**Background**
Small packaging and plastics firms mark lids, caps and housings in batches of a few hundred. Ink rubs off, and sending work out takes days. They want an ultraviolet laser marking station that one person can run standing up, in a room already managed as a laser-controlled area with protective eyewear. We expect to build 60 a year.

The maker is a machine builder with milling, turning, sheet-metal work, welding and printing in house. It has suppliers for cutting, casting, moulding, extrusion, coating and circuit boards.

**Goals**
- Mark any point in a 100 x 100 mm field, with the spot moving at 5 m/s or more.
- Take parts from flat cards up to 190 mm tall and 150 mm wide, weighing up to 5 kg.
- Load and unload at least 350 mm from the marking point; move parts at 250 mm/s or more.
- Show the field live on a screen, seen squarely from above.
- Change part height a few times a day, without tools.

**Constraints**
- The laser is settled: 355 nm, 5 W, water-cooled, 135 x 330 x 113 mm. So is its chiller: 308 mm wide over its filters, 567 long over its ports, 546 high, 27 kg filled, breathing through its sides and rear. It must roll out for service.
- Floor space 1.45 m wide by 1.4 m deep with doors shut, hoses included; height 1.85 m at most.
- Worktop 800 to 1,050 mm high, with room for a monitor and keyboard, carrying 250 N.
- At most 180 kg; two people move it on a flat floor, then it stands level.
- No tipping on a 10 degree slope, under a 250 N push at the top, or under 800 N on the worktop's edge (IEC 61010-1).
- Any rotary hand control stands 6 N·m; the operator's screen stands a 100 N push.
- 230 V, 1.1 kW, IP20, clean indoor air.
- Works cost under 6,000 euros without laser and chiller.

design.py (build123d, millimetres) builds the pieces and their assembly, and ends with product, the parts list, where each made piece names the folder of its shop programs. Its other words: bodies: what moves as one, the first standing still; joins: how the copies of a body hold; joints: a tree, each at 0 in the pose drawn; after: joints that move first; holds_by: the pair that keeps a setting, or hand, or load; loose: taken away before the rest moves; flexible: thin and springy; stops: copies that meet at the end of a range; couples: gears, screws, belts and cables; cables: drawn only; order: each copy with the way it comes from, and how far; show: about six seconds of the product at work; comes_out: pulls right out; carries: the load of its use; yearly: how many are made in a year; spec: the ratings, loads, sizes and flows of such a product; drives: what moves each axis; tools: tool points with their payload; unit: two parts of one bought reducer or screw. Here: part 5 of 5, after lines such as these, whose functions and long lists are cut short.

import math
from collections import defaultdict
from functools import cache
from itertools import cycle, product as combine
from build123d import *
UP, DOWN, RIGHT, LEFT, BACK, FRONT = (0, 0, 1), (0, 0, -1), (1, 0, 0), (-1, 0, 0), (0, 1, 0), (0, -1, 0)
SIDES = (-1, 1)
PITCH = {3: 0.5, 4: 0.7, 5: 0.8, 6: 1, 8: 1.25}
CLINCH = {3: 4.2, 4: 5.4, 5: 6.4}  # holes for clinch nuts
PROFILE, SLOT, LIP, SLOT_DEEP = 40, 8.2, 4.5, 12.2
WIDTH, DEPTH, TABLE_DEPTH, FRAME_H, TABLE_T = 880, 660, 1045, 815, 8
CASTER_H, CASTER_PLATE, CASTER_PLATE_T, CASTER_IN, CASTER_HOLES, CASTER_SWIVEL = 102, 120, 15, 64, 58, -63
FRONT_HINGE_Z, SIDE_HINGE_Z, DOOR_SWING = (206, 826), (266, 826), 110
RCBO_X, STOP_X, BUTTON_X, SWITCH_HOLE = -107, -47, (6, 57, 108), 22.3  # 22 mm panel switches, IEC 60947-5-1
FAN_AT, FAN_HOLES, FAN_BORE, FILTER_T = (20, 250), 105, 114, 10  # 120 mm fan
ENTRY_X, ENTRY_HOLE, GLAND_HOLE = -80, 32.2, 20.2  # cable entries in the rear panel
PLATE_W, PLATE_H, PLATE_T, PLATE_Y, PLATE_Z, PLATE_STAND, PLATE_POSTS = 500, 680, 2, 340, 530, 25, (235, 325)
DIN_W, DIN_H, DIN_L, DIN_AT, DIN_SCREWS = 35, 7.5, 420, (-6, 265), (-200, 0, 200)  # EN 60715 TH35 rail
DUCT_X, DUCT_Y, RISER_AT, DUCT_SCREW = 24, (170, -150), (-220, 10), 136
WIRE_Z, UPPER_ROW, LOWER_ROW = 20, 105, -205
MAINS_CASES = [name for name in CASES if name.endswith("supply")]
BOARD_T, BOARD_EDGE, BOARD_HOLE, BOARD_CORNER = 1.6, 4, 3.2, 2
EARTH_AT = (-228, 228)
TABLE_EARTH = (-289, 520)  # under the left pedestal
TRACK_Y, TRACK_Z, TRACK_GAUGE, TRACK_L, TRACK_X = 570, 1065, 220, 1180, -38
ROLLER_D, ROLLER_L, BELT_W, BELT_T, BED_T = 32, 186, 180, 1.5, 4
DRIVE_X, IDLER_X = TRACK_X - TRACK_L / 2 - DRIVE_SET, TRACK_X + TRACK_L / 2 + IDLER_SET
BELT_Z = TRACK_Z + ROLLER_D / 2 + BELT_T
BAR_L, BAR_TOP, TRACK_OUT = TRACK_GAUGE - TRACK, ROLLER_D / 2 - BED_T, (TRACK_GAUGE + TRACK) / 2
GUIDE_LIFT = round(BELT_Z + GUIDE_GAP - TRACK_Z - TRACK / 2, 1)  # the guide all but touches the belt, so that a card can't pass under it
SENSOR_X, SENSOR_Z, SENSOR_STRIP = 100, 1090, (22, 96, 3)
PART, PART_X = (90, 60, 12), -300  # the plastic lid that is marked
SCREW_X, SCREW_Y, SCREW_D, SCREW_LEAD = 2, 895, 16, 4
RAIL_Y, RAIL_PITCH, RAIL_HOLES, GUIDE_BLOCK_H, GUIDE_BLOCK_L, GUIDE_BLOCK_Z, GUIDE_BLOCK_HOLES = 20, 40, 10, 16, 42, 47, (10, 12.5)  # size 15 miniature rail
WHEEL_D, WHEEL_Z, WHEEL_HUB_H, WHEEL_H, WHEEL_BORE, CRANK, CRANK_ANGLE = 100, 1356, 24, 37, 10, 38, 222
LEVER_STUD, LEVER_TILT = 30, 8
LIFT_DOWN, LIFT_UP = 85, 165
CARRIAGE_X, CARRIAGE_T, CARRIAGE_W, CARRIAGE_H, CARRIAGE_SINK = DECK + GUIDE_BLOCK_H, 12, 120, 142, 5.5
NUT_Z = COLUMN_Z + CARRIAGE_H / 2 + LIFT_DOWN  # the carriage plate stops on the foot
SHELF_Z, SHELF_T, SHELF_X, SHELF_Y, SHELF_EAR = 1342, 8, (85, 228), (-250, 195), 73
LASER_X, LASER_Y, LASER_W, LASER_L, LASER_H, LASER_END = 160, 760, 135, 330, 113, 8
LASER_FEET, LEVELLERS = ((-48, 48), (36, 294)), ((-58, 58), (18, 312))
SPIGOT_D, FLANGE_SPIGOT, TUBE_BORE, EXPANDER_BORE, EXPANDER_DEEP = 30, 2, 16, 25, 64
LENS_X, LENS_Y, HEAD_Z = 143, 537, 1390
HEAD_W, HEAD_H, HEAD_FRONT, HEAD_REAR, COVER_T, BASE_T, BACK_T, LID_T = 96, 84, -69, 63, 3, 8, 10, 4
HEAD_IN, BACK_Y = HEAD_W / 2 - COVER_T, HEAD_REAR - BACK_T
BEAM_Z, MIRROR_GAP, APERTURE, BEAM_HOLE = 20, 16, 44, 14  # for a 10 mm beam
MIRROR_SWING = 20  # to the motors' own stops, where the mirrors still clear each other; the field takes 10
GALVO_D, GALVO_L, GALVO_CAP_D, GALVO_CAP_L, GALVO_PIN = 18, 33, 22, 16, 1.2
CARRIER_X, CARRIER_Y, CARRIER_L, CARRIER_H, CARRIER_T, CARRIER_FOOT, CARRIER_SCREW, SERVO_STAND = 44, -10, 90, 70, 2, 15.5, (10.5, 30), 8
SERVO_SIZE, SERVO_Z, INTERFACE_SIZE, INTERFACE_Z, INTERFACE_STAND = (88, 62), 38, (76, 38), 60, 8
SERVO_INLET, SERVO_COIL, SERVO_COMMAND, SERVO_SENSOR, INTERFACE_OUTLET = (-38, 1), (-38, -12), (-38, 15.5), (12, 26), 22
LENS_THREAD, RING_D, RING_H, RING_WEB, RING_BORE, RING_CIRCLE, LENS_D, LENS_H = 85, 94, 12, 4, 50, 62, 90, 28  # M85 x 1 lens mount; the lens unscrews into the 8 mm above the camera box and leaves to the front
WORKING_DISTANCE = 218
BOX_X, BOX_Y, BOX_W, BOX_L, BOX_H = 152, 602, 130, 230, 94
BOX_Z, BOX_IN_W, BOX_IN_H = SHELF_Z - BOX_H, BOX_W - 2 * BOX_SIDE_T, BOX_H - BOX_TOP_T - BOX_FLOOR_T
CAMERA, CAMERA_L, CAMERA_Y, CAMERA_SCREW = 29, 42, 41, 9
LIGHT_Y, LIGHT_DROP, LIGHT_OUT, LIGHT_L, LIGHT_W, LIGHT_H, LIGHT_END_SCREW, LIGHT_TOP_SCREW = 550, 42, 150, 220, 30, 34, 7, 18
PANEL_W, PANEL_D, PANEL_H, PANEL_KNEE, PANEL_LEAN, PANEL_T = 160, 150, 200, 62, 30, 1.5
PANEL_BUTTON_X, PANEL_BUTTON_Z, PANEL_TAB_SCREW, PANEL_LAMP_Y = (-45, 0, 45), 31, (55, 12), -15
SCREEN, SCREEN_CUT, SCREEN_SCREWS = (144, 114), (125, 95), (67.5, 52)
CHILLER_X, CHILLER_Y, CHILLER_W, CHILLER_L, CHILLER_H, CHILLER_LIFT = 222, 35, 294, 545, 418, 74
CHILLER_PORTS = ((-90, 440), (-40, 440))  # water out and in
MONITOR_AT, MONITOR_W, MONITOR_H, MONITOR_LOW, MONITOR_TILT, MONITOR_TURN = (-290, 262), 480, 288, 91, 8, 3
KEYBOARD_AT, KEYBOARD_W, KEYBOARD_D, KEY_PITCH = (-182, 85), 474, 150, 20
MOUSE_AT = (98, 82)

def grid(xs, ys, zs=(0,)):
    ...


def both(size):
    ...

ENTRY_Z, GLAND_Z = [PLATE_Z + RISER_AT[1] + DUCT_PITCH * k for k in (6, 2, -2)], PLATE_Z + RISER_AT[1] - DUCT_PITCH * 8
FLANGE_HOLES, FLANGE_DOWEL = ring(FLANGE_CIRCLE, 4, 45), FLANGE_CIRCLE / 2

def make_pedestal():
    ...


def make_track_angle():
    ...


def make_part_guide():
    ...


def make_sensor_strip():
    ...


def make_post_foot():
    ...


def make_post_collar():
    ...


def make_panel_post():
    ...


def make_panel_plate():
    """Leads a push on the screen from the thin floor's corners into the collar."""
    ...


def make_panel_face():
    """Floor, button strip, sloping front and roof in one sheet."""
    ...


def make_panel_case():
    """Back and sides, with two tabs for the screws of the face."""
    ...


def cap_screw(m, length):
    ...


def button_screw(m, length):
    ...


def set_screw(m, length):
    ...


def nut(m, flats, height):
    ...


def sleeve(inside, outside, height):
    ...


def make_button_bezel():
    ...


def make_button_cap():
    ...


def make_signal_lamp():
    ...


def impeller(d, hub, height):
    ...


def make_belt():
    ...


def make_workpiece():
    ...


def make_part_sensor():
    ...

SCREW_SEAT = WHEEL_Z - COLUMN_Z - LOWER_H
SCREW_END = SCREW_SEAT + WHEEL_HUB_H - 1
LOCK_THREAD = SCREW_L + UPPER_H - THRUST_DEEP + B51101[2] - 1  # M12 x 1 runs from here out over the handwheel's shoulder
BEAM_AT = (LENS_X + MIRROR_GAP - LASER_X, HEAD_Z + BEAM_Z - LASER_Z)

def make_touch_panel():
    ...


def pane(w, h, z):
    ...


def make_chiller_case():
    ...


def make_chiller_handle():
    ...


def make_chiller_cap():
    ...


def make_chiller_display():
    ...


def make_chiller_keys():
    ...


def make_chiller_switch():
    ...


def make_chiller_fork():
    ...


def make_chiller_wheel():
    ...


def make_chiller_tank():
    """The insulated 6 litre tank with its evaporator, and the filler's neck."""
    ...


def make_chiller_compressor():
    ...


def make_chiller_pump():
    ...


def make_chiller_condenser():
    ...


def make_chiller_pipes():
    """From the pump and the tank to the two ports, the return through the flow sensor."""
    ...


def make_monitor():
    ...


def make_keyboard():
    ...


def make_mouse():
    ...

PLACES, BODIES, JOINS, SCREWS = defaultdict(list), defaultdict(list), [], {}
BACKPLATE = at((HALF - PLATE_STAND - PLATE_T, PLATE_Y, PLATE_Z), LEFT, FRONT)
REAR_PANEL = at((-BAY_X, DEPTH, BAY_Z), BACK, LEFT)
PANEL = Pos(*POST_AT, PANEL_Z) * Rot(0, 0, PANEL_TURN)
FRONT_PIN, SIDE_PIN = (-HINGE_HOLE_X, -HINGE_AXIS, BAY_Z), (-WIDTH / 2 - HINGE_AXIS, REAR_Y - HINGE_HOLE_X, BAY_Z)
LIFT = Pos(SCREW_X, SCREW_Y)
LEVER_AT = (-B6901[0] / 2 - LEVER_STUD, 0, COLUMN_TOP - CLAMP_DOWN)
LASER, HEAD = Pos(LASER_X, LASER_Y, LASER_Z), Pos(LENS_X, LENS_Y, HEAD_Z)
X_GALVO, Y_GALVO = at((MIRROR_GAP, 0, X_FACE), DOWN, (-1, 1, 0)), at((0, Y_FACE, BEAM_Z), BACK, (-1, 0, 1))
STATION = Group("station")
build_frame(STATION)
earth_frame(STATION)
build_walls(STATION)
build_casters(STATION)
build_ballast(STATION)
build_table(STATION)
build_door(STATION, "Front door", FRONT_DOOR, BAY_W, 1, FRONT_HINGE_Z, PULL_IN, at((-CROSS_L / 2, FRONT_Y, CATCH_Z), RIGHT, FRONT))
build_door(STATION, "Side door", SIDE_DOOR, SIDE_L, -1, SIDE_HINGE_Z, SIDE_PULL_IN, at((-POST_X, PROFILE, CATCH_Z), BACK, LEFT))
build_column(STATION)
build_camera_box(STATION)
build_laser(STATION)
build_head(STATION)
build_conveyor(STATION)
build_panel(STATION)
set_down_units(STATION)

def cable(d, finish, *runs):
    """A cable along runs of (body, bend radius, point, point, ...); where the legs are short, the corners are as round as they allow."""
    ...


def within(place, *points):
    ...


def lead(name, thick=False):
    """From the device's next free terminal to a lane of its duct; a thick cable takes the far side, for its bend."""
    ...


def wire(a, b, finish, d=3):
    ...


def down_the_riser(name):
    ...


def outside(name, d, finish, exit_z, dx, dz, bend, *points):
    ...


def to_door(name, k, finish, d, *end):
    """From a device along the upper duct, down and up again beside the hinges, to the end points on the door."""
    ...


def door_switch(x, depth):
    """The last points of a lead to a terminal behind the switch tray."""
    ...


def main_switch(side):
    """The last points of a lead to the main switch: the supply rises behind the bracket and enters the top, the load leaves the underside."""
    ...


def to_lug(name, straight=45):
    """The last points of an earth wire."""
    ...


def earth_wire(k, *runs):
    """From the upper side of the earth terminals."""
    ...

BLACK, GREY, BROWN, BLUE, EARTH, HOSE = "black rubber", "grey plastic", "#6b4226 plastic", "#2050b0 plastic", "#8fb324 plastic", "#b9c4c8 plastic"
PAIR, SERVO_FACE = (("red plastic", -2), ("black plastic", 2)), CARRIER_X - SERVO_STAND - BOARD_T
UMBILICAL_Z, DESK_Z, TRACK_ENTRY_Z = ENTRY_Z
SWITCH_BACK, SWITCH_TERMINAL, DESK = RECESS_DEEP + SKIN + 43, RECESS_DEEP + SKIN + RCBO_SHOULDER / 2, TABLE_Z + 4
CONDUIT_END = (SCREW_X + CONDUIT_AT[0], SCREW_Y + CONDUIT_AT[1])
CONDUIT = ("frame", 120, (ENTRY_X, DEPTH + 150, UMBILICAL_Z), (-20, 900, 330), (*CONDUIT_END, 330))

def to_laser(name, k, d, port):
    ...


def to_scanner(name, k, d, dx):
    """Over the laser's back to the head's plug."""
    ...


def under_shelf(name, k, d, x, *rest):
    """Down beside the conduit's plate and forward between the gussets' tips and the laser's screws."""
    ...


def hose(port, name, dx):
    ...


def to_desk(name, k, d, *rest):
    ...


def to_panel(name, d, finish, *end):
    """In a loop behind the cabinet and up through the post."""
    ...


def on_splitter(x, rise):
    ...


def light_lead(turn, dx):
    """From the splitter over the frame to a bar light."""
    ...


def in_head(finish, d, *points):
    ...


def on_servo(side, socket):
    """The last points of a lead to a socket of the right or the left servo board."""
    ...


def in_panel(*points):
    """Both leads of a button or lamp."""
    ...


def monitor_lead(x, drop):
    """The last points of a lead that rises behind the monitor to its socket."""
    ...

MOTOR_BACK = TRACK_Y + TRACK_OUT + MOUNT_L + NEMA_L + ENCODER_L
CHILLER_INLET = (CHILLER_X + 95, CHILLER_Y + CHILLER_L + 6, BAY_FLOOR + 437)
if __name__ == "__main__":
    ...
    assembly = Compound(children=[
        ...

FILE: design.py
        *[place * piece for piece in [make_belt()] for place in PLACES["Belt"]],  # Belt
        *[place * piece for piece in [sleeve(5.3, 10, GUIDE_LIFT)] for place in PLACES["Guide spacer"]],  # Guide spacer
        *[place * piece for piece in [make_part_guide()] for place in PLACES["Part guide"]],  # Part guide
        *[place * piece for piece in [cap_screw(5, 10)] for place in PLACES["Cap screw M5x10"]],  # Cap screw M5x10
        *[place * piece for piece in [make_sensor_strip()] for place in PLACES["Sensor strip"]],  # Sensor strip
        *[place * piece for piece in [make_part_sensor()] for place in PLACES["Part sensor"]],  # Part sensor
        *[place * piece for piece in [nut(6, 10, 3)] for place in PLACES["Thin nut M6"]],  # Thin nut M6
        *[place * piece for piece in [make_pedestal()] for place in PLACES["Pedestal"]],  # Pedestal
        *[place * piece for piece in [cap_screw(6, 10)] for place in PLACES["Cap screw M6x10"]],  # Cap screw M6x10
        *[place * piece for piece in [make_track_angle()] for place in PLACES["Track angle"]],  # Track angle
        *[place * piece for piece in [cap_screw(5, 8)] for place in PLACES["Cap screw M5x8"]],  # Cap screw M5x8
        *[place * piece for piece in [make_post_foot()] for place in PLACES["Post foot"]],  # Post foot
        *[place * piece for piece in [button_screw(6, 12)] for place in PLACES["Button screw M6x12"]],  # Button screw M6x12
        *[place * piece for piece in [make_panel_post()] for place in PLACES["Panel post"]],  # Panel post
        *[place * piece for piece in [set_screw(5, 8)] for place in PLACES["Set screw M5x8"]],  # Set screw M5x8
        *[place * piece for piece in [make_panel_face()] for place in PLACES["Panel face"]],  # Panel face
        *[place * piece for piece in [make_panel_plate()] for place in PLACES["Panel plate"]],  # Panel plate
        *[place * piece for piece in [make_post_collar()] for place in PLACES["Post collar"]],  # Post collar
        *[place * piece for piece in [button_screw(4, 12)] for place in PLACES["Button screw M4x12"]],  # Button screw M4x12
        *[place * piece for piece in [make_touch_panel()] for place in PLACES["Touch panel"]],  # Touch panel
        *[place * piece for piece in [pane(116, 88, (5, 5.8))] for place in PLACES["Touch glass"]],  # Touch glass
        *[place * piece for piece in [make_button_bezel()] for place in PLACES["Green bezel"]],  # Green bezel
        *[place * piece for piece in [make_button_cap()] for place in PLACES["Green cap"]],  # Green cap
        *[place * piece for piece in [make_signal_lamp()] for place in PLACES["Signal lamp"]],  # Signal lamp
        *[place * piece for piece in [nut(22, 27, 5)] for place in PLACES["Lamp nut"]],  # Lamp nut
        *[place * piece for piece in [make_panel_case()] for place in PLACES["Panel case"]],  # Panel case
        *[place * piece for piece in [make_chiller_wheel()] for place in PLACES["Chiller wheel"]],  # Chiller wheel
        *[place * piece for piece in [make_chiller_case()] for place in PLACES["Chiller case"]],  # Chiller case
        *[place * piece for piece in [make_chiller_tank()] for place in PLACES["Chiller tank"]],  # Chiller tank
        *[place * piece for piece in [make_chiller_pipes()] for place in PLACES["Chiller pipes"]],  # Chiller pipes
        *[place * piece for piece in [make_chiller_fork()] for place in PLACES["Chiller fork"]],  # Chiller fork
        *[place * piece for piece in [make_chiller_cap()] for place in PLACES["Chiller cap"]],  # Chiller cap
        *[place * piece for piece in [make_chiller_handle()] for place in PLACES["Chiller handle"]],  # Chiller handle
        *[place * piece for piece in [make_chiller_display()] for place in PLACES["Chiller display"]],  # Chiller display
        *[place * piece for piece in [make_chiller_keys()] for place in PLACES["Chiller keys"]],  # Chiller keys
        *[place * piece for piece in [make_chiller_switch()] for place in PLACES["Chiller switch"]],  # Chiller switch
        *[place * piece for piece in [make_chiller_compressor()] for place in PLACES["Chiller compressor"]],  # Chiller compressor
        *[place * piece for piece in [make_chiller_pump()] for place in PLACES["Chiller pump"]],  # Chiller pump
        *[place * piece for piece in [make_chiller_condenser()] for place in PLACES["Chiller condenser"]],  # Chiller condenser
        *[place * piece for piece in [impeller(210, 50, 26)] for place in PLACES["Chiller fan"]],  # Chiller fan
        *[place * piece for piece in [make_monitor()] for place in PLACES["Monitor"]],  # Monitor
        *[place * piece for piece in [pane(MONITOR_W - 32, MONITOR_H - 38, (-3, -2))] for place in PLACES["Monitor screen"]],  # Monitor screen
        *[place * piece for piece in [make_keyboard()] for place in PLACES["Keyboard"]],  # Keyboard
        *[place * piece for piece in [make_mouse()] for place in PLACES["Mouse"]],  # Mouse
        *[place * piece for piece in [make_workpiece()] for place in PLACES["Workpiece"]],  # Workpiece
    ])


def made(material, finish, *names, **more):
    return {name: {"folder": name.lower().replace(" ", "_"), "material": material, "finish": finish, **more} for name in names}


def bought(what, material, parts, **more):
    """parts: the finish and the grams of each piece of the unit."""
    return {name: {"bought": what, "material": material, "finish": finish, **({"grams": grams} if grams else {}), **more} for name, (finish, grams) in parts.items()}


def threads(male, d, points, way, length, pitch=None):
    return [{"male": male, "d": d, "pitch": pitch or PITCH[d], "from": list(p), "to": list(Vector(*p) + Vector(way) * length)} for p in points]


def threaded(pieces, name, *lists):
    pieces[name]["threads"] = sum(lists, [])
    return pieces


def panel_switch(what, name, finish):
    head = f"{name} head" if name == "Stop" else f"{name} cap"
    return threaded(bought(what, "PA6", {f"{name} bezel": ("black plastic", 10), head: (finish, 6)}), f"{name} bezel", threads(True, 22, [(0, 0, -1)], DOWN, 13, 1.5))


def cased(name, what, finish, grams):
    if name not in MAINS_CASES:
        return bought(f"{what}, with mounting feet", "aluminium 5052-H32", {name: (finish, grams)})
    what += ", with mounting feet and finger-safe terminal cover"
    return bought(what, "aluminium 5052-H32", {name: (finish, grams)}) | bought(what, "PC V0", {f"{name} cover": ("clear", None)})


ALU, PLATE, BENT, STEEL = "aluminium 6063-T6", "aluminium 6061-T6", "aluminium 5052-H32", "steel DC01"
SILVER, ANODISED, DARK, POWDER, ZINC = "aluminium", "#161618 anodised", "#161618 paint", "#c4c8c0 paint", "zinc steel"
ORIGIN = [(0, 0, 0)]
CHILLER_PARTS = {"case": ("#efefea paint", 7600), "tank": ("grey plastic", 7500), "pipes": ("copper", 500), "fork": ("black paint", 110), "wheel": ("#dcdcd6 plastic", 40),
                 "cap": ("chrome", 60), "handle": ("black plastic", 110), "display": ("black plastic", 90), "keys": ("#8d9094 plastic", 10), "switch": ("black plastic", 15),
                 "compressor": ("black paint", 6800), "pump": ("black plastic", 900), "condenser": (SILVER, 2300), "fan": ("black plastic", 400)}
LIFT_TO_FOCUS = BELT_Z + PART[2] + WORKING_DISTANCE - (HEAD_Z - RING_H - LENS_H)
FEED_PER_DEGREE = math.pi * ROLLER_D / 360


def feed(distance):
    return {"feed": round(distance / FEED_PER_DEGREE), "workpiece": distance}


product = {
    "name": "Ultraviolet laser marking station",
    "yearly": 60,
    "pieces": {
        **made(ALU, SILVER, "Front post", "Rear post", "Divider", "Cross rail", "Side rail", "Top side rail", "Track rail", "Column", "Panel post"),
        **made(PLATE, SILVER, "Caster plate", "Rear caster plate", "Track bar", "Belt bed", "Front drive block", "Rear drive block", "Idler block", "Motor mount", "Idler roller", "Column foot", "Column cap",
               "Upper housing", "Lower housing", "Nut block", "Carriage plate", "Gusset", "Laser shelf", "Conduit plate", "Beam tube", "Head base", "Head back", "Head lid", "Post foot", "Post collar", "Panel plate"),
        **made(PLATE, "#adb1af paint", "Table"),
        **made("mild steel S235", ZINC, "Ballast plate"),
        **made(PLATE, ANODISED, "Galvanometer block", "Box side", "Box front", "Box rear", "Box top", "Box floor", "Camera riser", "Mirror holder"),
        **made(PLATE, ANODISED, "Lens ring", threads=threads(False, LENS_THREAD, [(0, 0, -RING_H)], UP, 6, 1)),
        **made(BENT, SILVER, "Board carrier", "Head cover"),
        **made(BENT, ANODISED, "Light hanger", "Light corner"),
        **made(STEEL, POWDER, "Side panel", "Partition", "Rear panel", "Bay floor", "Front door", "Side door", "Switch tray", "Pedestal", "Track angle"),
        **made(STEEL, "#d6d3c4 paint", "Panel face", "Panel case"),
        **made("galvanised steel DX51D", ZINC, "Backplate", "Main switch bracket"),
        **made("stainless steel 304", "stainless steel", "Part guide", "Sensor strip", "Height scale", "Drive roller", "Idler axle"),
        **made("FR4", "green plastic", "Input and light board", "Servo board", "Interface board"),

        **{name: {"bought": size, "finish": "stainless steel"} for name, size in SCREWS.items()},
        "Cap screw M6x20": {"bought": SCREWS["Cap screw M6x20"], "finish": "blackened steel"},  # class 12.9: they hold the nut block, and with it the laser
        **{name: {"bought": size} for name, size in {"Nut M4": "ISO4032 M4", "Washer M4": "ISO7089 M4", "Washer M8": "ISO7089 M8", "Thin nut M6": "ISO4035 M6", "Dowel": "ISO2338 3x12",
                                                     "Clinch standoff M5": f"STANDOFF M5x{PLATE_STAND}", "Clinch standoff M3": f"STANDOFF M3x{SERVO_STAND}"}.items()},
        **{f"Clinch nut M{m}": {"bought": f"CLINCH M{m}"} for m in CLINCH},
        **{f"Bearing {size} {side} ring": {"bought": f"BEARING {size}"} for size in (608, 6901) for side in ("inner", "outer")},
        **{f"Slot nut {size} M{m}": {"bought": f"{'spring-loaded' if (size, m) == (PROFILE, 5) else 'toothed'} hammer nut for profile {size}, slot 8, M{m}, steel", "material": "mild steel S235", "finish": ZINC, "grams": grams,
                                     "threads": threads(False, m, [(0, 0, rib)], DOWN, length)} for size, m, grams, rib, length in ((40, 6, 4.6, 2.2, 7.2), (40, 5, 4.9, 2.2, 7.2), (40, 4, 5.1, 2.2, 7.2), (30, 5, 3.6, 1.6, 5.8))},
        **{f"Pillar {h}": {"bought": f"brass board pillar M3 x {h} with a 6 mm stud", "material": "brass C360", "finish": "brass",
                           "threads": threads(True, 3, ORIGIN, DOWN, 6) + threads(False, 3, [(0, 0, h)], DOWN, 6)} for h in (8, 10, 17)},
        **bought("shaft circlip DIN 471 8 x 0.8, groove 7.6 x 0.9", "spring steel", {"Circlip 8": ("blackened steel", 0.2)}, flexible=True),
        **bought("shaft circlip DIN 471 12 x 1, groove 11.5 x 1.1", "spring steel", {"Circlip 12": ("blackened steel", 0.5)}, flexible=True),
        **bought("washer 16 x 3 for M4", "mild steel S235", {"Large washer": (ZINC, 4)}),
        **{f"Toothed washer M{m}": {"bought": f"toothed lock washer DIN 6797 A for M{m}", "material": "spring steel", "finish": ZINC} for m in (4, 5)},
        **bought("capacitor-discharge weld stud M4 x 10", "mild steel S235", {"Earth stud": ("copper", 1)}, threads=threads(True, 4, [(0, 0, 0.8)], UP, 9.2)),
        **bought("self-adhesive harness clamp", "PA6", {"Harness clamp": ("white plastic", 5)}),
        **bought(f"spacer sleeve 10 x {GUIDE_LIFT} for M5", PLATE, {"Guide spacer": (SILVER, 0.4)}),

        **{name: {"bought": f"cover strip for slot 8, cut to {name.split()[-1]}", "material": "PVC", "finish": "#d8bf2a plastic", "flexible": True} for name in PLACES if name.startswith("Slot strip")},
        **bought("end cap for profile 40 with a ribbed pin", "PA6", {"End cap": ("grey plastic", 6)}),
        **bought("die-cast corner bracket for profile 40", "aluminium A380", {"Corner bracket": (SILVER, 32)}),
        **threaded(bought("levelling caster size 60, 250 kg", "aluminium A380", {"Caster top": (ZINC, 260), "Caster body": ("#e4e1d4 paint", 420), "Caster wheel": ("black plastic", 95),
                          "Caster knob": ("#a81c22 plastic", 25), "Caster pad": ("black rubber", 140)}), "Caster top", threads(False, 6, grid(both(CASTER_HOLES / 2), both(CASTER_HOLES / 2)), DOWN, 6)),
        **bought("die-cast hinge 56 x 54 for profile 40", "zinc", {"Hinge door leaf": ("#b4b4b0 paint", 45), "Hinge frame leaf": ("#b4b4b0 paint", 50)}),
        **bought("snap-in flush pull 114 x 51", "ABS", {"Pull bezel": ("chrome", 12), "Pull cup": ("black plastic", 14)}),
        **bought("magnetic catch for profile 40, 4 kg", "PA6", {"Door catch": ("black plastic", 38)}),
        **bought("split cable gland M32 with a clamping insert for several cables or a conduit", "PA6", {"Entry gland": ("black plastic", 24)}, threads=threads(True, 32, ORIGIN, DOWN, 10, 1.5)),
        **bought("lock nut M32 x 1.5", "PA6", {"Entry nut": ("black plastic", 4)}, threads=threads(False, 32, ORIGIN, UP, 6, 1.5)),
        **bought("cable gland M20 for 6 to 12 mm", "PA6", {"Cable gland": ("black plastic", 10)}, threads=threads(True, 20, ORIGIN, DOWN, 9, 1.5)),
        **bought("lock nut M20 x 1.5", "PA6", {"Gland nut": ("black plastic", 2)}, threads=threads(False, 20, ORIGIN, UP, 5, 1.5)),
        **bought("desk grommet 60", "ABS", {"Table grommet": ("black plastic", 9)}),
        **bought("fan 120 x 25, 24 V 3 W", "PBT-GF30", {"Fan frame": ("black plastic", 100), "Fan impeller": ("black plastic", 55)}),
        **bought("fan guard 120 with filter mat", "ABS", {"Fan filter": ("black plastic", 45)}),

        **bought("residual-current breaker 230 V 16 A 30 mA, two poles, finger-safe terminals", "PA6", {"Main switch": ("white plastic", 190), "Main switch toggle": ("#2a72c8 plastic", 3)}),
        **panel_switch("emergency stop 22 mm, mushroom 40, turn to release", "Stop", "#c81e28 plastic"),
        **panel_switch("push button 22 mm, latching, green", "Latching", "#128a55 plastic"),
        **panel_switch("push button 22 mm, momentary, green", "Green", "#128a55 plastic"),
        **bought("fixing collar with two contacts 230 V 6 A for a 22 mm switch", "PA6", {"Contact block": ("dark grey plastic", 35)}, threads=threads(False, 22, ORIGIN, DOWN, 14, 1.5)),
        **bought("signal lamp 22 mm, LED 24 V 0.5 W", "PC", {"Signal lamp": ("white plastic", 30)}, threads=threads(True, 22, [(0, 0, -1)], DOWN, 13, 1.5)),
        **bought("panel nut M22 x 1.5", "PA6", {"Lamp nut": ("black plastic", 2)}, threads=threads(False, 22, ORIGIN, UP, 5, 1.5)),
        **bought("top-hat rail TH35 x 7.5, 420 long", "galvanised steel DX51D", {"DIN rail": (ZINC, 140)}),
        **bought("slotted wiring duct 40 x 40 with lid, 448 long", "PVC", {"Duct": ("grey plastic", None), "Duct lid": ("grey plastic", None)}),
        **bought("slotted wiring duct 40 x 40 with lid, 368 long", "PVC", {"Riser duct": ("grey plastic", None), "Riser duct lid": ("grey plastic", None)}),
        **bought("finger-safe terminal blocks 2.5 mm2 for live, neutral and earth", "PA6", {"Terminal row": ("grey plastic", 110)}),
        **bought("circuit breaker 230 V C10, two poles, finger-safe terminals", "PA6", {"Breaker": ("white plastic", 220)}),
        **bought("contactor 230 V 12 A, coil 24 V, with a mirror contact and finger-safe terminals", "PA6", {"Contactor": ("dark grey plastic", 340)}),
        **bought("power relay 230 V 16 A, coil 24 V, on a finger-safe rail socket", "PA6", {"Power relay": ("#3a6ea8 plastic", 70)}),
        **bought("safety relay 24 V 2 W, two channels, monitored manual reset, signal contact", "PA6", {"Safety relay": ("yellow plastic", 180)}),
        **bought("programmable controller 24 V 4 W, 14 points, step outputs", "ABS", {"Controller": ("dark grey plastic", 240)}),
        **bought("mains filter 250 V 10 A for rail, finger-safe terminals", "PA6", {"Mains filter": (ZINC, 230)}),
        **cased("Laser supply", "enclosed power supply 230 V to 24 V 350 W", SILVER, 760),
        **cased("Scanner supply", "enclosed power supply 230 V to plus and minus 15 V 10 A 300 W", SILVER, 760),
        **cased("Control supply", "enclosed power supply 230 V to 24 V 150 W", SILVER, 480),
        **cased("Card supply", "enclosed power supply 230 V to 5 V 15 W", SILVER, 130),
        **cased("Feed driver", "closed-loop stepper driver 24 V 5 A", "black paint", 280),
        **cased("Computer", "fanless industrial computer 24 V 30 W", "black paint", 900),
        **bought("laser marking card 5 V 5 W, USB to XY2-100", "FR4", {"Marking card": ("green plastic", 120)}),
        **bought("ring terminal M4 for 2.5 mm2", "copper", {"Earth lug": ("bright steel", 1)}),

        **bought("endless conveyor belt 180 x 1.5, white polyurethane", "TPU", {"Belt": ("#eeeeea plastic", 830)}, flexible=True),

        **bought("NEMA 23 stepper motor 56 x 76 with encoder, 24 V 4 A, D shaft 8, 1.9 N m", "aluminium A380", {"Feed motor": ("#77797a paint", 1100), "Feed motor shaft": ("bright steel", 25)}),
        **bought("jaw coupling 19 x 25 with clamp hubs, bores 8 and 8, 2.5 N m", PLATE, {"Coupling": (SILVER, 16)}),
        **bought("photoelectric sensor M6, 24 V 0.4 W", "stainless steel 304", {"Part sensor": ("stainless steel", 8)}, threads=threads(True, 6, ORIGIN, DOWN, 16)),
        **bought("plastic lid to be marked", "ABS", {"Workpiece": ("#e2e2dc plastic", None)}, prop=True),

        **threaded(bought("profile rail miniature 15, 389 long, with two carriages of 4.61 kN", "bearing steel 100Cr6", {"Lift rail": ("ground steel", 410), "Lift block": ("ground steel", 59)}),
                   "Lift block", threads(False, 3, grid(*map(both, GUIDE_BLOCK_HOLES), [GUIDE_BLOCK_H]), DOWN, 4)),
        **threaded(bought("lead screw Tr16 x 4 with machined ends and bronze flange nut", "steel C45", {"Lift screw": ("bright steel", 560), "Lift nut": ("bronze", 100)}), "Lift screw",
                   threads(False, 4, [(0, 0, SCREW_END)], DOWN, 12), threads(True, 12, [(0, 0, LOCK_THREAD)], UP, SCREW_SEAT - LOCK_THREAD, 1)),
        **bought("angular contact ball bearing 7001 AC, 12 x 28 x 8", "bearing steel 100Cr6", {"Bearing 7001 inner ring": ("ground steel", 7), "Bearing 7001 outer ring": ("ground steel", 14)}),
        **bought("thrust ball bearing 51101", "bearing steel 100Cr6", {"Thrust race": ("ground steel", 13.6), "Thrust washer": ("ground steel", 8.4)}),
        **bought("self-locking slotted nut GUK M12 x 1 with nylon insert", "steel C45", {"Lock nut": ("bright steel", 11)}, threads=threads(False, 12, ORIGIN, UP, 7.6, 1)),
        **bought("parallel key DIN 6885 A 3 x 3 x 16", "steel C45", {"Wheel key": ("bright steel", 1)}),
        **bought("handwheel 100 with revolving handle, steel hub with bore 10 and keyway", "bakelite", {"Handwheel": ("black plastic", 210), "Crank handle": ("black plastic", 30)}),
        **bought("clamp lever M6 x 30, 63 long, with a brass tip", "zinc", {"Clamp lever": ("black paint", 70)}, threads=threads(True, 6, ORIGIN, DOWN, LEVER_STUD)),

        **threaded(bought("water-cooled ultraviolet laser 355 nm 5 W, 24 V 200 W", PLATE, {"Laser chassis": (SILVER, 2150), "Laser cover": ("#1c5c9c paint", 450), "Laser cavity": (SILVER, 2500),
                          "Laser combiner": (DARK, 120), "Laser driver": ("green plastic", 200)}), "Laser chassis", threads(False, 5, grid(*LASER_FEET), UP, 10),
                   threads(False, 3, [(BEAM_AT[0] + x, 0, BEAM_AT[1] + z) for x, z, _ in FLANGE_HOLES], BACK, LASER_END), threads(False, 22, [(BEAM_AT[0], FLANGE_SPIGOT, BEAM_AT[1])], BACK, 6, 0.75)),
        **bought("beam expander 10 x for 355 nm, M22 x 0.75", PLATE, {"Beam expander": (DARK, 60)}, threads=threads(True, 22, ORIGIN, DOWN, 6, 0.75)),
        **bought("galvanometer motor 15 V 5 A with position sensor and mirror for a 10 mm beam", "mild steel S235", {"Galvanometer": ("bright steel", 70), "Galvanometer coil": ("copper", 14),
                 "Galvanometer rotor": ("bright steel", 14), "First mirror": ("chrome", 0.7), "Second mirror": ("chrome", 1.3)}),
        **threaded(bought("f-theta lens 355 nm, focal length 170, M85 x 1", "glass", {"Lens barrel": (DARK, 180), "Lens glass": ("clear", 200)}), "Lens barrel", threads(True, LENS_THREAD, ORIGIN, UP, 5.5, 1)),
        **bought("power amplifier LM3886TF, insulated package", "copper", {"Amplifier": ("black plastic", 6)}),
        **bought("D-sub connector pair, 15 poles, turned contacts 7.5 A", "zinc", {"Scanner socket": (ZINC, 9), "Scanner plug": ("black plastic", 22)}),
        **bought("fused silica dichroic mirror 111 x 114 x 2, passes 355 nm", "glass", {"Dichroic mirror": ("clear", 56)}),
        **bought("industrial camera 29 x 29 with C-mount lens, 5 V 3 W", PLATE, {"Camera": (DARK, 150)}, threads=threads(False, 3, grid([0], both(CAMERA_SCREW)), UP, 5)),
        **bought("moulded cable splitter, one to four", "PVC", {"Light splitter": ("black plastic", 18)}),
        **threaded(bought("low-angle LED bar light 220, 24 V 6 W", PLATE, {"Bar light": (DARK, 240), "Light window": ("white plastic", 10)}), "Bar light",
                   threads(False, 4, grid(both(LIGHT_TOP_SCREW), [0], [LIGHT_H / 2]), DOWN, 7),
                   *[threads(False, 3, grid([s * LIGHT_L / 2], [0], both(LIGHT_END_SCREW)), (-s, 0, 0), 7) for s in SIDES]),
        **threaded(bought("touch panel 5.7 inch, 24 V 6 W", "ABS", {"Touch panel": ("dark grey plastic", 330), "Touch glass": ("#6c6f72 plastic", 25)}), "Touch panel",
                   threads(False, 3, grid(*map(both, SCREEN_SCREWS)), UP, 5.2)),
        **bought("water chiller 0.38 kW, 230 V 450 W, filled with 6 litres", STEEL, {f"Chiller {name}": part for name, part in CHILLER_PARTS.items()}),
        **bought("monitor 21.5 inch, 230 V 22 W", "ABS", {"Monitor": ("black plastic", 2100), "Monitor screen": ("#08080a plastic", 350)}),
        **bought("USB keyboard 5 V", "ABS", {"Keyboard": ("black plastic", 480)}),
        **bought("USB mouse 5 V", "ABS", {"Mouse": ("black plastic", 80)}),
    },
    "bodies": dict(BODIES),
    "joins": JOINS,
    "joints": [
        {"name": "lift", "type": "slide", "on": "frame", "moves": "carriage", "at": [SCREW_X + CARRIAGE_X, SCREW_Y, NUT_Z], "axis": list(UP), "range": [-LIFT_DOWN, LIFT_UP],
         "after": {"clamp": 90}, "holds_by": ["Lift nut-1", "Lift screw-1"]},
        {"name": "handwheel", "type": "hinge", "on": "frame", "moves": "handwheel", "at": [SCREW_X, SCREW_Y, WHEEL_Z], "axis": list(UP)},
        {"name": "clamp", "type": "screw", "on": "frame", "moves": "clamp lever", "at": STATION.about(LIFT).point(LEVER_AT), "axis": list(LEFT), "pitch": 1, "range": [0, 18 * 360],
         "comes_out": True, "holds_by": ["Clamp lever-1", "Lift screw-1"]},
        *[{"name": body, "type": "hinge", "on": "carriage", "moves": body, "at": STATION.about(HEAD * place).point((0, 0, 0)), "axis": STATION.about(place).way(DOWN), "range": list(both(MIRROR_SWING))}
          for body, place in (("first mirror", X_GALVO), ("second mirror", Y_GALVO))],
        {"name": "feed", "type": "hinge", "on": "frame", "moves": "feed roller", "at": [DRIVE_X, TRACK_Y, TRACK_Z], "axis": list(BACK)},
        {"name": "idler", "type": "hinge", "on": "frame", "moves": "idler", "at": [IDLER_X, TRACK_Y, TRACK_Z], "axis": list(BACK)},
        {"name": "workpiece", "type": "slide", "on": "frame", "moves": "workpiece", "at": [PART_X, LENS_Y, BELT_Z], "axis": list(RIGHT), "range": [-250, 780], "loose": True},  # the belt carries it by friction
        {"name": "front door", "type": "hinge", "on": "frame", "moves": "front door", "at": list(FRONT_PIN), "axis": list(UP), "range": [0, DOOR_SWING], "holds_by": ["Door catch-1", "Front door-1"]},
        {"name": "side door", "type": "hinge", "on": "frame", "moves": "side door", "at": list(SIDE_PIN), "axis": list(DOWN), "range": [0, DOOR_SWING], "holds_by": ["Door catch-2", "Side door-1"]},
    ],
    "stops": [{"joint": "lift", "at": -LIFT_DOWN, "between": ["Carriage plate-1", "Column foot-1"]}, {"joint": "lift", "at": LIFT_UP, "between": ["Nut block-1", "Upper housing-1"]},
              {"joint": "front door", "at": 0, "between": ["Front door-1", "Door catch-1"]}, {"joint": "side door", "at": 0, "between": ["Side door-1", "Door catch-2"]}],
    "couples": [{"follows": "handwheel", "drive": "lift", "ratio": -360 / SCREW_LEAD, "between": ["Lift screw-1", "Lift nut-1"], "unit": True},  # it is the handwheel that drives the lift
                {"follows": "idler", "drive": "feed", "between": ["Idler roller-1", "Drive roller-1"], "belt": "Belt-1"}],
    "drives": [{"joint": "first mirror", "by": ["Galvanometer-1", "Galvanometer rotor-1"], "rated": 0.005, "peak": 0.03, "speed": 1200},
               {"joint": "second mirror", "by": ["Galvanometer-2", "Galvanometer rotor-2"], "rated": 0.005, "peak": 0.03, "speed": 1200},
               {"joint": "feed", "by": ["Feed motor-1", "Feed motor shaft-1"], "rated": 0.95, "peak": 1.9, "speed": 1075}],
    "tools": [{"on": "Lens barrel-1", "at": [LENS_X, LENS_Y, HEAD_Z - RING_H - LENS_H], "payload_kg": 0}],
    # It works on its pads: the four under the cabinet level it, and those of the outriggers are then run down to the floor.
    "carries": [{"on": ["Belt bed-1"], "newtons": 50}, {"on": ["Table-1"], "newtons": 250}],
    # Rails. 230 V 16 A: cord, terminals, main switch in the door, filter, breaker; it feeds chiller, monitor, control and card supplies, and through both contactors the laser supply and the scanner relay.
    # 24 V 14.6 A, laser supply: laser 8.4 A, on 2.5 mm2 cores through the laser relay and the conduit; feed driver 4 A, which reaches the stepper and its encoder by the motor cable.
    # 15 V each way, 10 A, scanner supply: by conduit and scanner plug to the two servo boards, each on 7.5 A contacts and 0.75 mm2 cores of its own, 5 A at most. Each drives one galvanometer and reads
    # its sensor. The interface board takes 0.1 A from the first, and tells the marking card when either has shut down; the card then holds the laser's gate shut by the control cable.
    # 24 V 6.5 A, control supply: computer with camera, controller, safety relay, all coils, fan, touch panel with buttons and lamp, and the input and light board with lights and part sensor.
    # 5 V 3 A, card supply: marking card.
    # Stop. The mushrooms in the door and on the panel each open both channels of the safety relay, which drops both contactors, so cutting laser, mirrors and feed, and tells the controller,
    # which ends the job. After a stop or a loss of mains nothing restarts until the first green button is pressed and let go; its loop runs through the break contacts of both contactors.
    # The second green button works the scanner relay. The third works the laser relay, in series with the chiller's flow and temperature contact and the controller's permit.
    # Earth: backplate, frame, table, both floors, partition, side and rear panels, both doors and the operator panel each have a wire from the terminal row.
    # In the cabinet each mains or supply lead is drawn as one cable with all its cores
    "cables": [
        outside("Terminal row", 8, BLACK, GLAND_Z, 0, 0, 60, (ENTRY_X, DEPTH + 130, 150), (ENTRY_X + 40, DEPTH + 200, 4), (ENTRY_X + 140, TABLE_DEPTH, 4)),
        cable(3, EARTH, ("frame", 10, *within(BACKPLATE, (EARTH_AT[0], EARTH_AT[1] - 18, 3), (EARTH_AT[0], 200, 5), (-192, 212, 12), (-192, DIN_AT[1] - 30, 12)))),
        to_door("Terminal row", 0, BROWN, 4, *main_switch(1)), to_door("Mains filter", 1, BROWN, 4, *main_switch(-1)),
        *[to_door(name, 2 + k, BLUE, 4, *door_switch(x + 7, SWITCH_BACK)) for k, (name, x) in enumerate(zip(("Safety relay", "Safety relay", "Scanner relay", "Laser relay"), (STOP_X, *BUTTON_X)))],
        to_door("Terminal row", 6, EARTH, 3, *to_lug("Front door-1")),
        earth_wire(0, ("frame", 10, (-40, 600, 850), *to_lug("Rear panel-1"))),
        earth_wire(1, ("frame", 10, *to_lug("frame", 55))),
        earth_wire(2, ("frame", 20, (-60, 590, 857), (-380, 590, 857), (-380, 580, 700)), ("side door", 20, *to_lug("Side door-1", 140))),
        cable(3, EARTH, ("frame", 10, *down_the_riser("Terminal row"), *to_lug("Bay floor-1"))),
        earth_wire(3, ("frame", 12, (-19, 64, 865), *to_lug("Partition-1"))),
        earth_wire(4, ("frame", 20, (-190, TABLE_EARTH[1], 857), *to_lug("Table-1", 60))),
        outside("Terminal row", 3, EARTH, TRACK_ENTRY_Z, 0, 10, 30, (60, 720, 200), (CHILLER_X, 720, 162), *to_lug("Bay floor-2", 70)),
        outside("Terminal row", 3, EARTH, TRACK_ENTRY_Z, 10, -1, 20, (60, 715, 320), (385, 700, 300), (385, 580, 300), *to_lug("Side panel-1", 70)),
        *[wire(a, b, BROWN, 4) for a, b in (("Mains filter", "Breaker"), ("Breaker", "Terminal row"), ("Breaker", "Contactor"), ("Contactor", "Second contactor"), ("Second contactor", "Laser supply"),
                                            ("Second contactor", "Scanner relay"), ("Scanner relay", "Scanner supply"), ("Terminal row", "Control supply"), ("Terminal row", "Card supply"))],
        *[wire(a, b, BLUE) for a, b in (("Safety relay", "Contactor"), ("Safety relay", "Second contactor"), ("Control supply", "Safety relay"), ("Control supply", "Controller"), ("Control supply", "Board"),
                                        ("Control supply", "Computer"), ("Laser supply", "Feed driver"), ("Card supply", "Marking card"))],
        wire("Laser supply", "Laser relay", BLUE, 4), wire("Control supply", "Scanner relay", BLUE), wire("Control supply", "Laser relay", BLUE),
        *[wire(a, b, GREY) for a, b in (("Controller", "Feed driver"), ("Controller", "Board"), ("Controller", "Marking card"), ("Computer", "Marking card"),
                                        ("Safety relay", "Controller"), ("Controller", "Laser relay"), ("Safety relay", "Contactor"), ("Contactor", "Second contactor"))],
        *[cable(2, core, ("frame", 12, *within(BACKPLATE, *lead("Control supply"), (-190, DUCT_Y[0], WIRE_Z + dz), (-260, DUCT_Y[0], WIRE_Z + dz)), (-120, 615 + dz, 720),
                          *within(REAR_PANEL, (FAN_AT[0] - 90, FAN_AT[1] - 30, dz - 14), (FAN_AT[0] - 60, FAN_AT[1] - 30, dz - 14)))) for core, dz in PAIR],

        cable(24, "black plastic", ("frame", 0, (ENTRY_X, DEPTH, UMBILICAL_Z)), CONDUIT, ("carriage", 0, (*CONDUIT_END, SHELF_Z))),
        to_laser("Laser relay", 4, 8, "supply"), to_laser("Marking card", 5, 4, "control"), to_scanner("Scanner supply", 0, 6, 3), to_scanner("Marking card", 1, 4, -3),
        under_shelf("Computer", 2, 4, 95, (LENS_X, 770, BOX_Z + 45.5), (LENS_X, BOX_Y + CAMERA_Y + CAMERA_L / 2, BOX_Z + 45.5)),
        under_shelf("Board", 3, 4, 102, (235, 775, 1280), *on_splitter(0, 60)),
        light_lead(0, -7), light_lead(90, -3.5), light_lead(180, 3.5), light_lead(270, 7),
        hose(CHILLER_PORTS[0], "water in", 0), hose(CHILLER_PORTS[1], "water out", 16),
        in_head(GREY, 4, (0, HEAD_REAR - 6, INTERFACE_Z), (0, BACK_Y - INTERFACE_STAND, INTERFACE_Z)),
        *[in_head(GREY, 4, (s * INTERFACE_OUTLET, BACK_Y - INTERFACE_STAND - BOARD_T, INTERFACE_Z), *on_servo(s, SERVO_COMMAND)) for s in SIDES],
        *[in_head(BLUE, 3, (s * 10, HEAD_REAR - 6, INTERFACE_Z), (s * 10, 49, INTERFACE_Z), (s * 10, 49, 35), *way, *on_servo(s, SERVO_INLET))
          for s, way in zip(SIDES, ([(-10, 30, 35), (-21, 10, 51), (-21, -32, 51)], [(8, 30, 35), (8, 28, 47)]))],
        *[in_head(core, 2, (MIRROR_GAP + d, GALVO_CAP_D / 2, 71), (MIRROR_GAP + d, 28 + d, 71), (MIRROR_GAP + d, 28 + d, 34), (SERVO_FACE, 28 + d, 34)) for core, d in PAIR],
        *[in_head(core, 2, (-GALVO_CAP_D / 2, d - 57, BEAM_Z), (-21, d - 57, BEAM_Z), *on_servo(-1, (SERVO_COIL[0], SERVO_COIL[1] + d))) for core, d in PAIR],
        in_head(GREY, 4, (MIRROR_GAP, -GALVO_CAP_D / 2, 72), *on_servo(1, SERVO_SENSOR)),
        in_head(GREY, 4, (0, -57, BEAM_Z + GALVO_CAP_D / 2), (0, -57, 72), (-6, -12, 72), *on_servo(-1, SERVO_SENSOR)),

        outside("Feed driver", 8, BLACK, TRACK_ENTRY_Z, -6, 4, 70, (-330, 740, 620), (-404, 800, 709), (-405, 950, 775), (-392, 1075, 850), (-396, 1072, 960), (-490, 960, 995),
                (-560, 930, 1040), (DRIVE_X, MOTOR_BACK + 70, TRACK_Z - 12), (DRIVE_X, MOTOR_BACK, TRACK_Z - 12)),
        to_panel("Controller", 6, BLACK, *within(PANEL, (0, 0, 115), (0, -28, 128))),
        to_panel("Terminal row", 2, EARTH, *within(PANEL, (0, 0, 70), (-64, -18, 70)), *to_lug("Panel face-1", 38)),  # the earth core of the same cable
        to_panel("Safety relay", 3, BLUE, *within(PANEL, (0, 0, 75), (PANEL_BUTTON_X[2], 15, 75), *[(PANEL_BUTTON_X[2], y, PANEL_BUTTON_Z + 13) for y in (15, 44.5 - PANEL_D / 2)])),  # and its two pairs for the stop
        *[core for x in PANEL_BUTTON_X[:2] for core in in_panel((x, 44.5 - PANEL_D / 2, PANEL_BUTTON_Z + 13), (x, -8, PANEL_BUTTON_Z + 13), (x / 2, -8, 100), (x / 2, -38, 100))],
        *in_panel((0, PANEL_LAMP_Y, PANEL_H - 14), (0, PANEL_LAMP_Y + 8, 150), (0, -26, 150)),
        outside("Terminal row", 6, BLACK, TRACK_ENTRY_Z, 4, -6, 50, (100, 760, 470), (CHILLER_INLET[0] - 12, 740, CHILLER_INLET[2]), (CHILLER_INLET[0] - 12, *CHILLER_INLET[1:])),
        wire("Laser relay", "Board", GREY), outside("Laser relay", 4, GREY, TRACK_ENTRY_Z, -5, -6, 50, (100, 780, 450), (CHILLER_INLET[0] + 12, 760, CHILLER_INLET[2]), (CHILLER_INLET[0] + 12, *CHILLER_INLET[1:])),
        to_desk("Terminal row", 0, 6, (-150, 362, DESK), (-330, 362, DESK), (-432, 320, DESK), *monitor_lead(-110, 70)),
        to_desk("Computer", 1, 6, (-120, 420, DESK), (-50, 290, DESK), (-170, 290, DESK + 15), *monitor_lead(50, 70)),
        to_desk("Computer", 2, 3, (-90, 440, DESK), (30, 330, DESK + 35), (70, 300, DESK + 10), (-20, 235, DESK), (KEYBOARD_AT[0] + 160, 215, DESK + 6), (KEYBOARD_AT[0] + 160, KEYBOARD_AT[1] + KEYBOARD_D / 2, DESK + 6)),
        to_desk("Computer", 3, 3, (-60, 450, DESK), (110, 350, DESK + 34), (130, 330, DESK), (0, 240, DESK), (MOUSE_AT[0], 195, DESK + 22), (MOUSE_AT[0], MOUSE_AT[1] + 55, DESK + 5)),
        to_desk("Board", 4, 3, (-60, 470, DESK), (20, 420, 995), (SENSOR_X + 12, 400, 1045), (SENSOR_X, 405, SENSOR_Z), (SENSOR_X, TRACK_Y - TRACK_OUT - SENSOR_STRIP[2] - 10, SENSOR_Z)),
    ],
    "order": STATION.steps,
    "show": [{"move": {"clamp": 90}, "seconds": 0.3}, {"move": {"lift": LIFT_UP / 2}, "seconds": 0.8}, {"move": {"lift": LIFT_TO_FOCUS}, "seconds": 1},
             {"move": {"clamp": 0}, "seconds": 0.3}, {"move": feed(LENS_X - PART_X), "seconds": 1.3},
             {"light": True, "seconds": 0.2},
             *[{"move": {"first mirror": a, "second mirror": b}, "seconds": 0.3} for a, b in ((-10, -10), (10, -10), (10, 10), (-10, 10), (0, 0))],
             {"move": feed(780), "seconds": 1}],
    "spec": {"grams": 175000,
             "volts": 230, "watts": 1100, "ip": 20,
             "loads": [{"joint": "handwheel", "newton_metres": 6}, {"on": "Panel face-1", "newtons": 100, "way": list(BACK)}]},
}
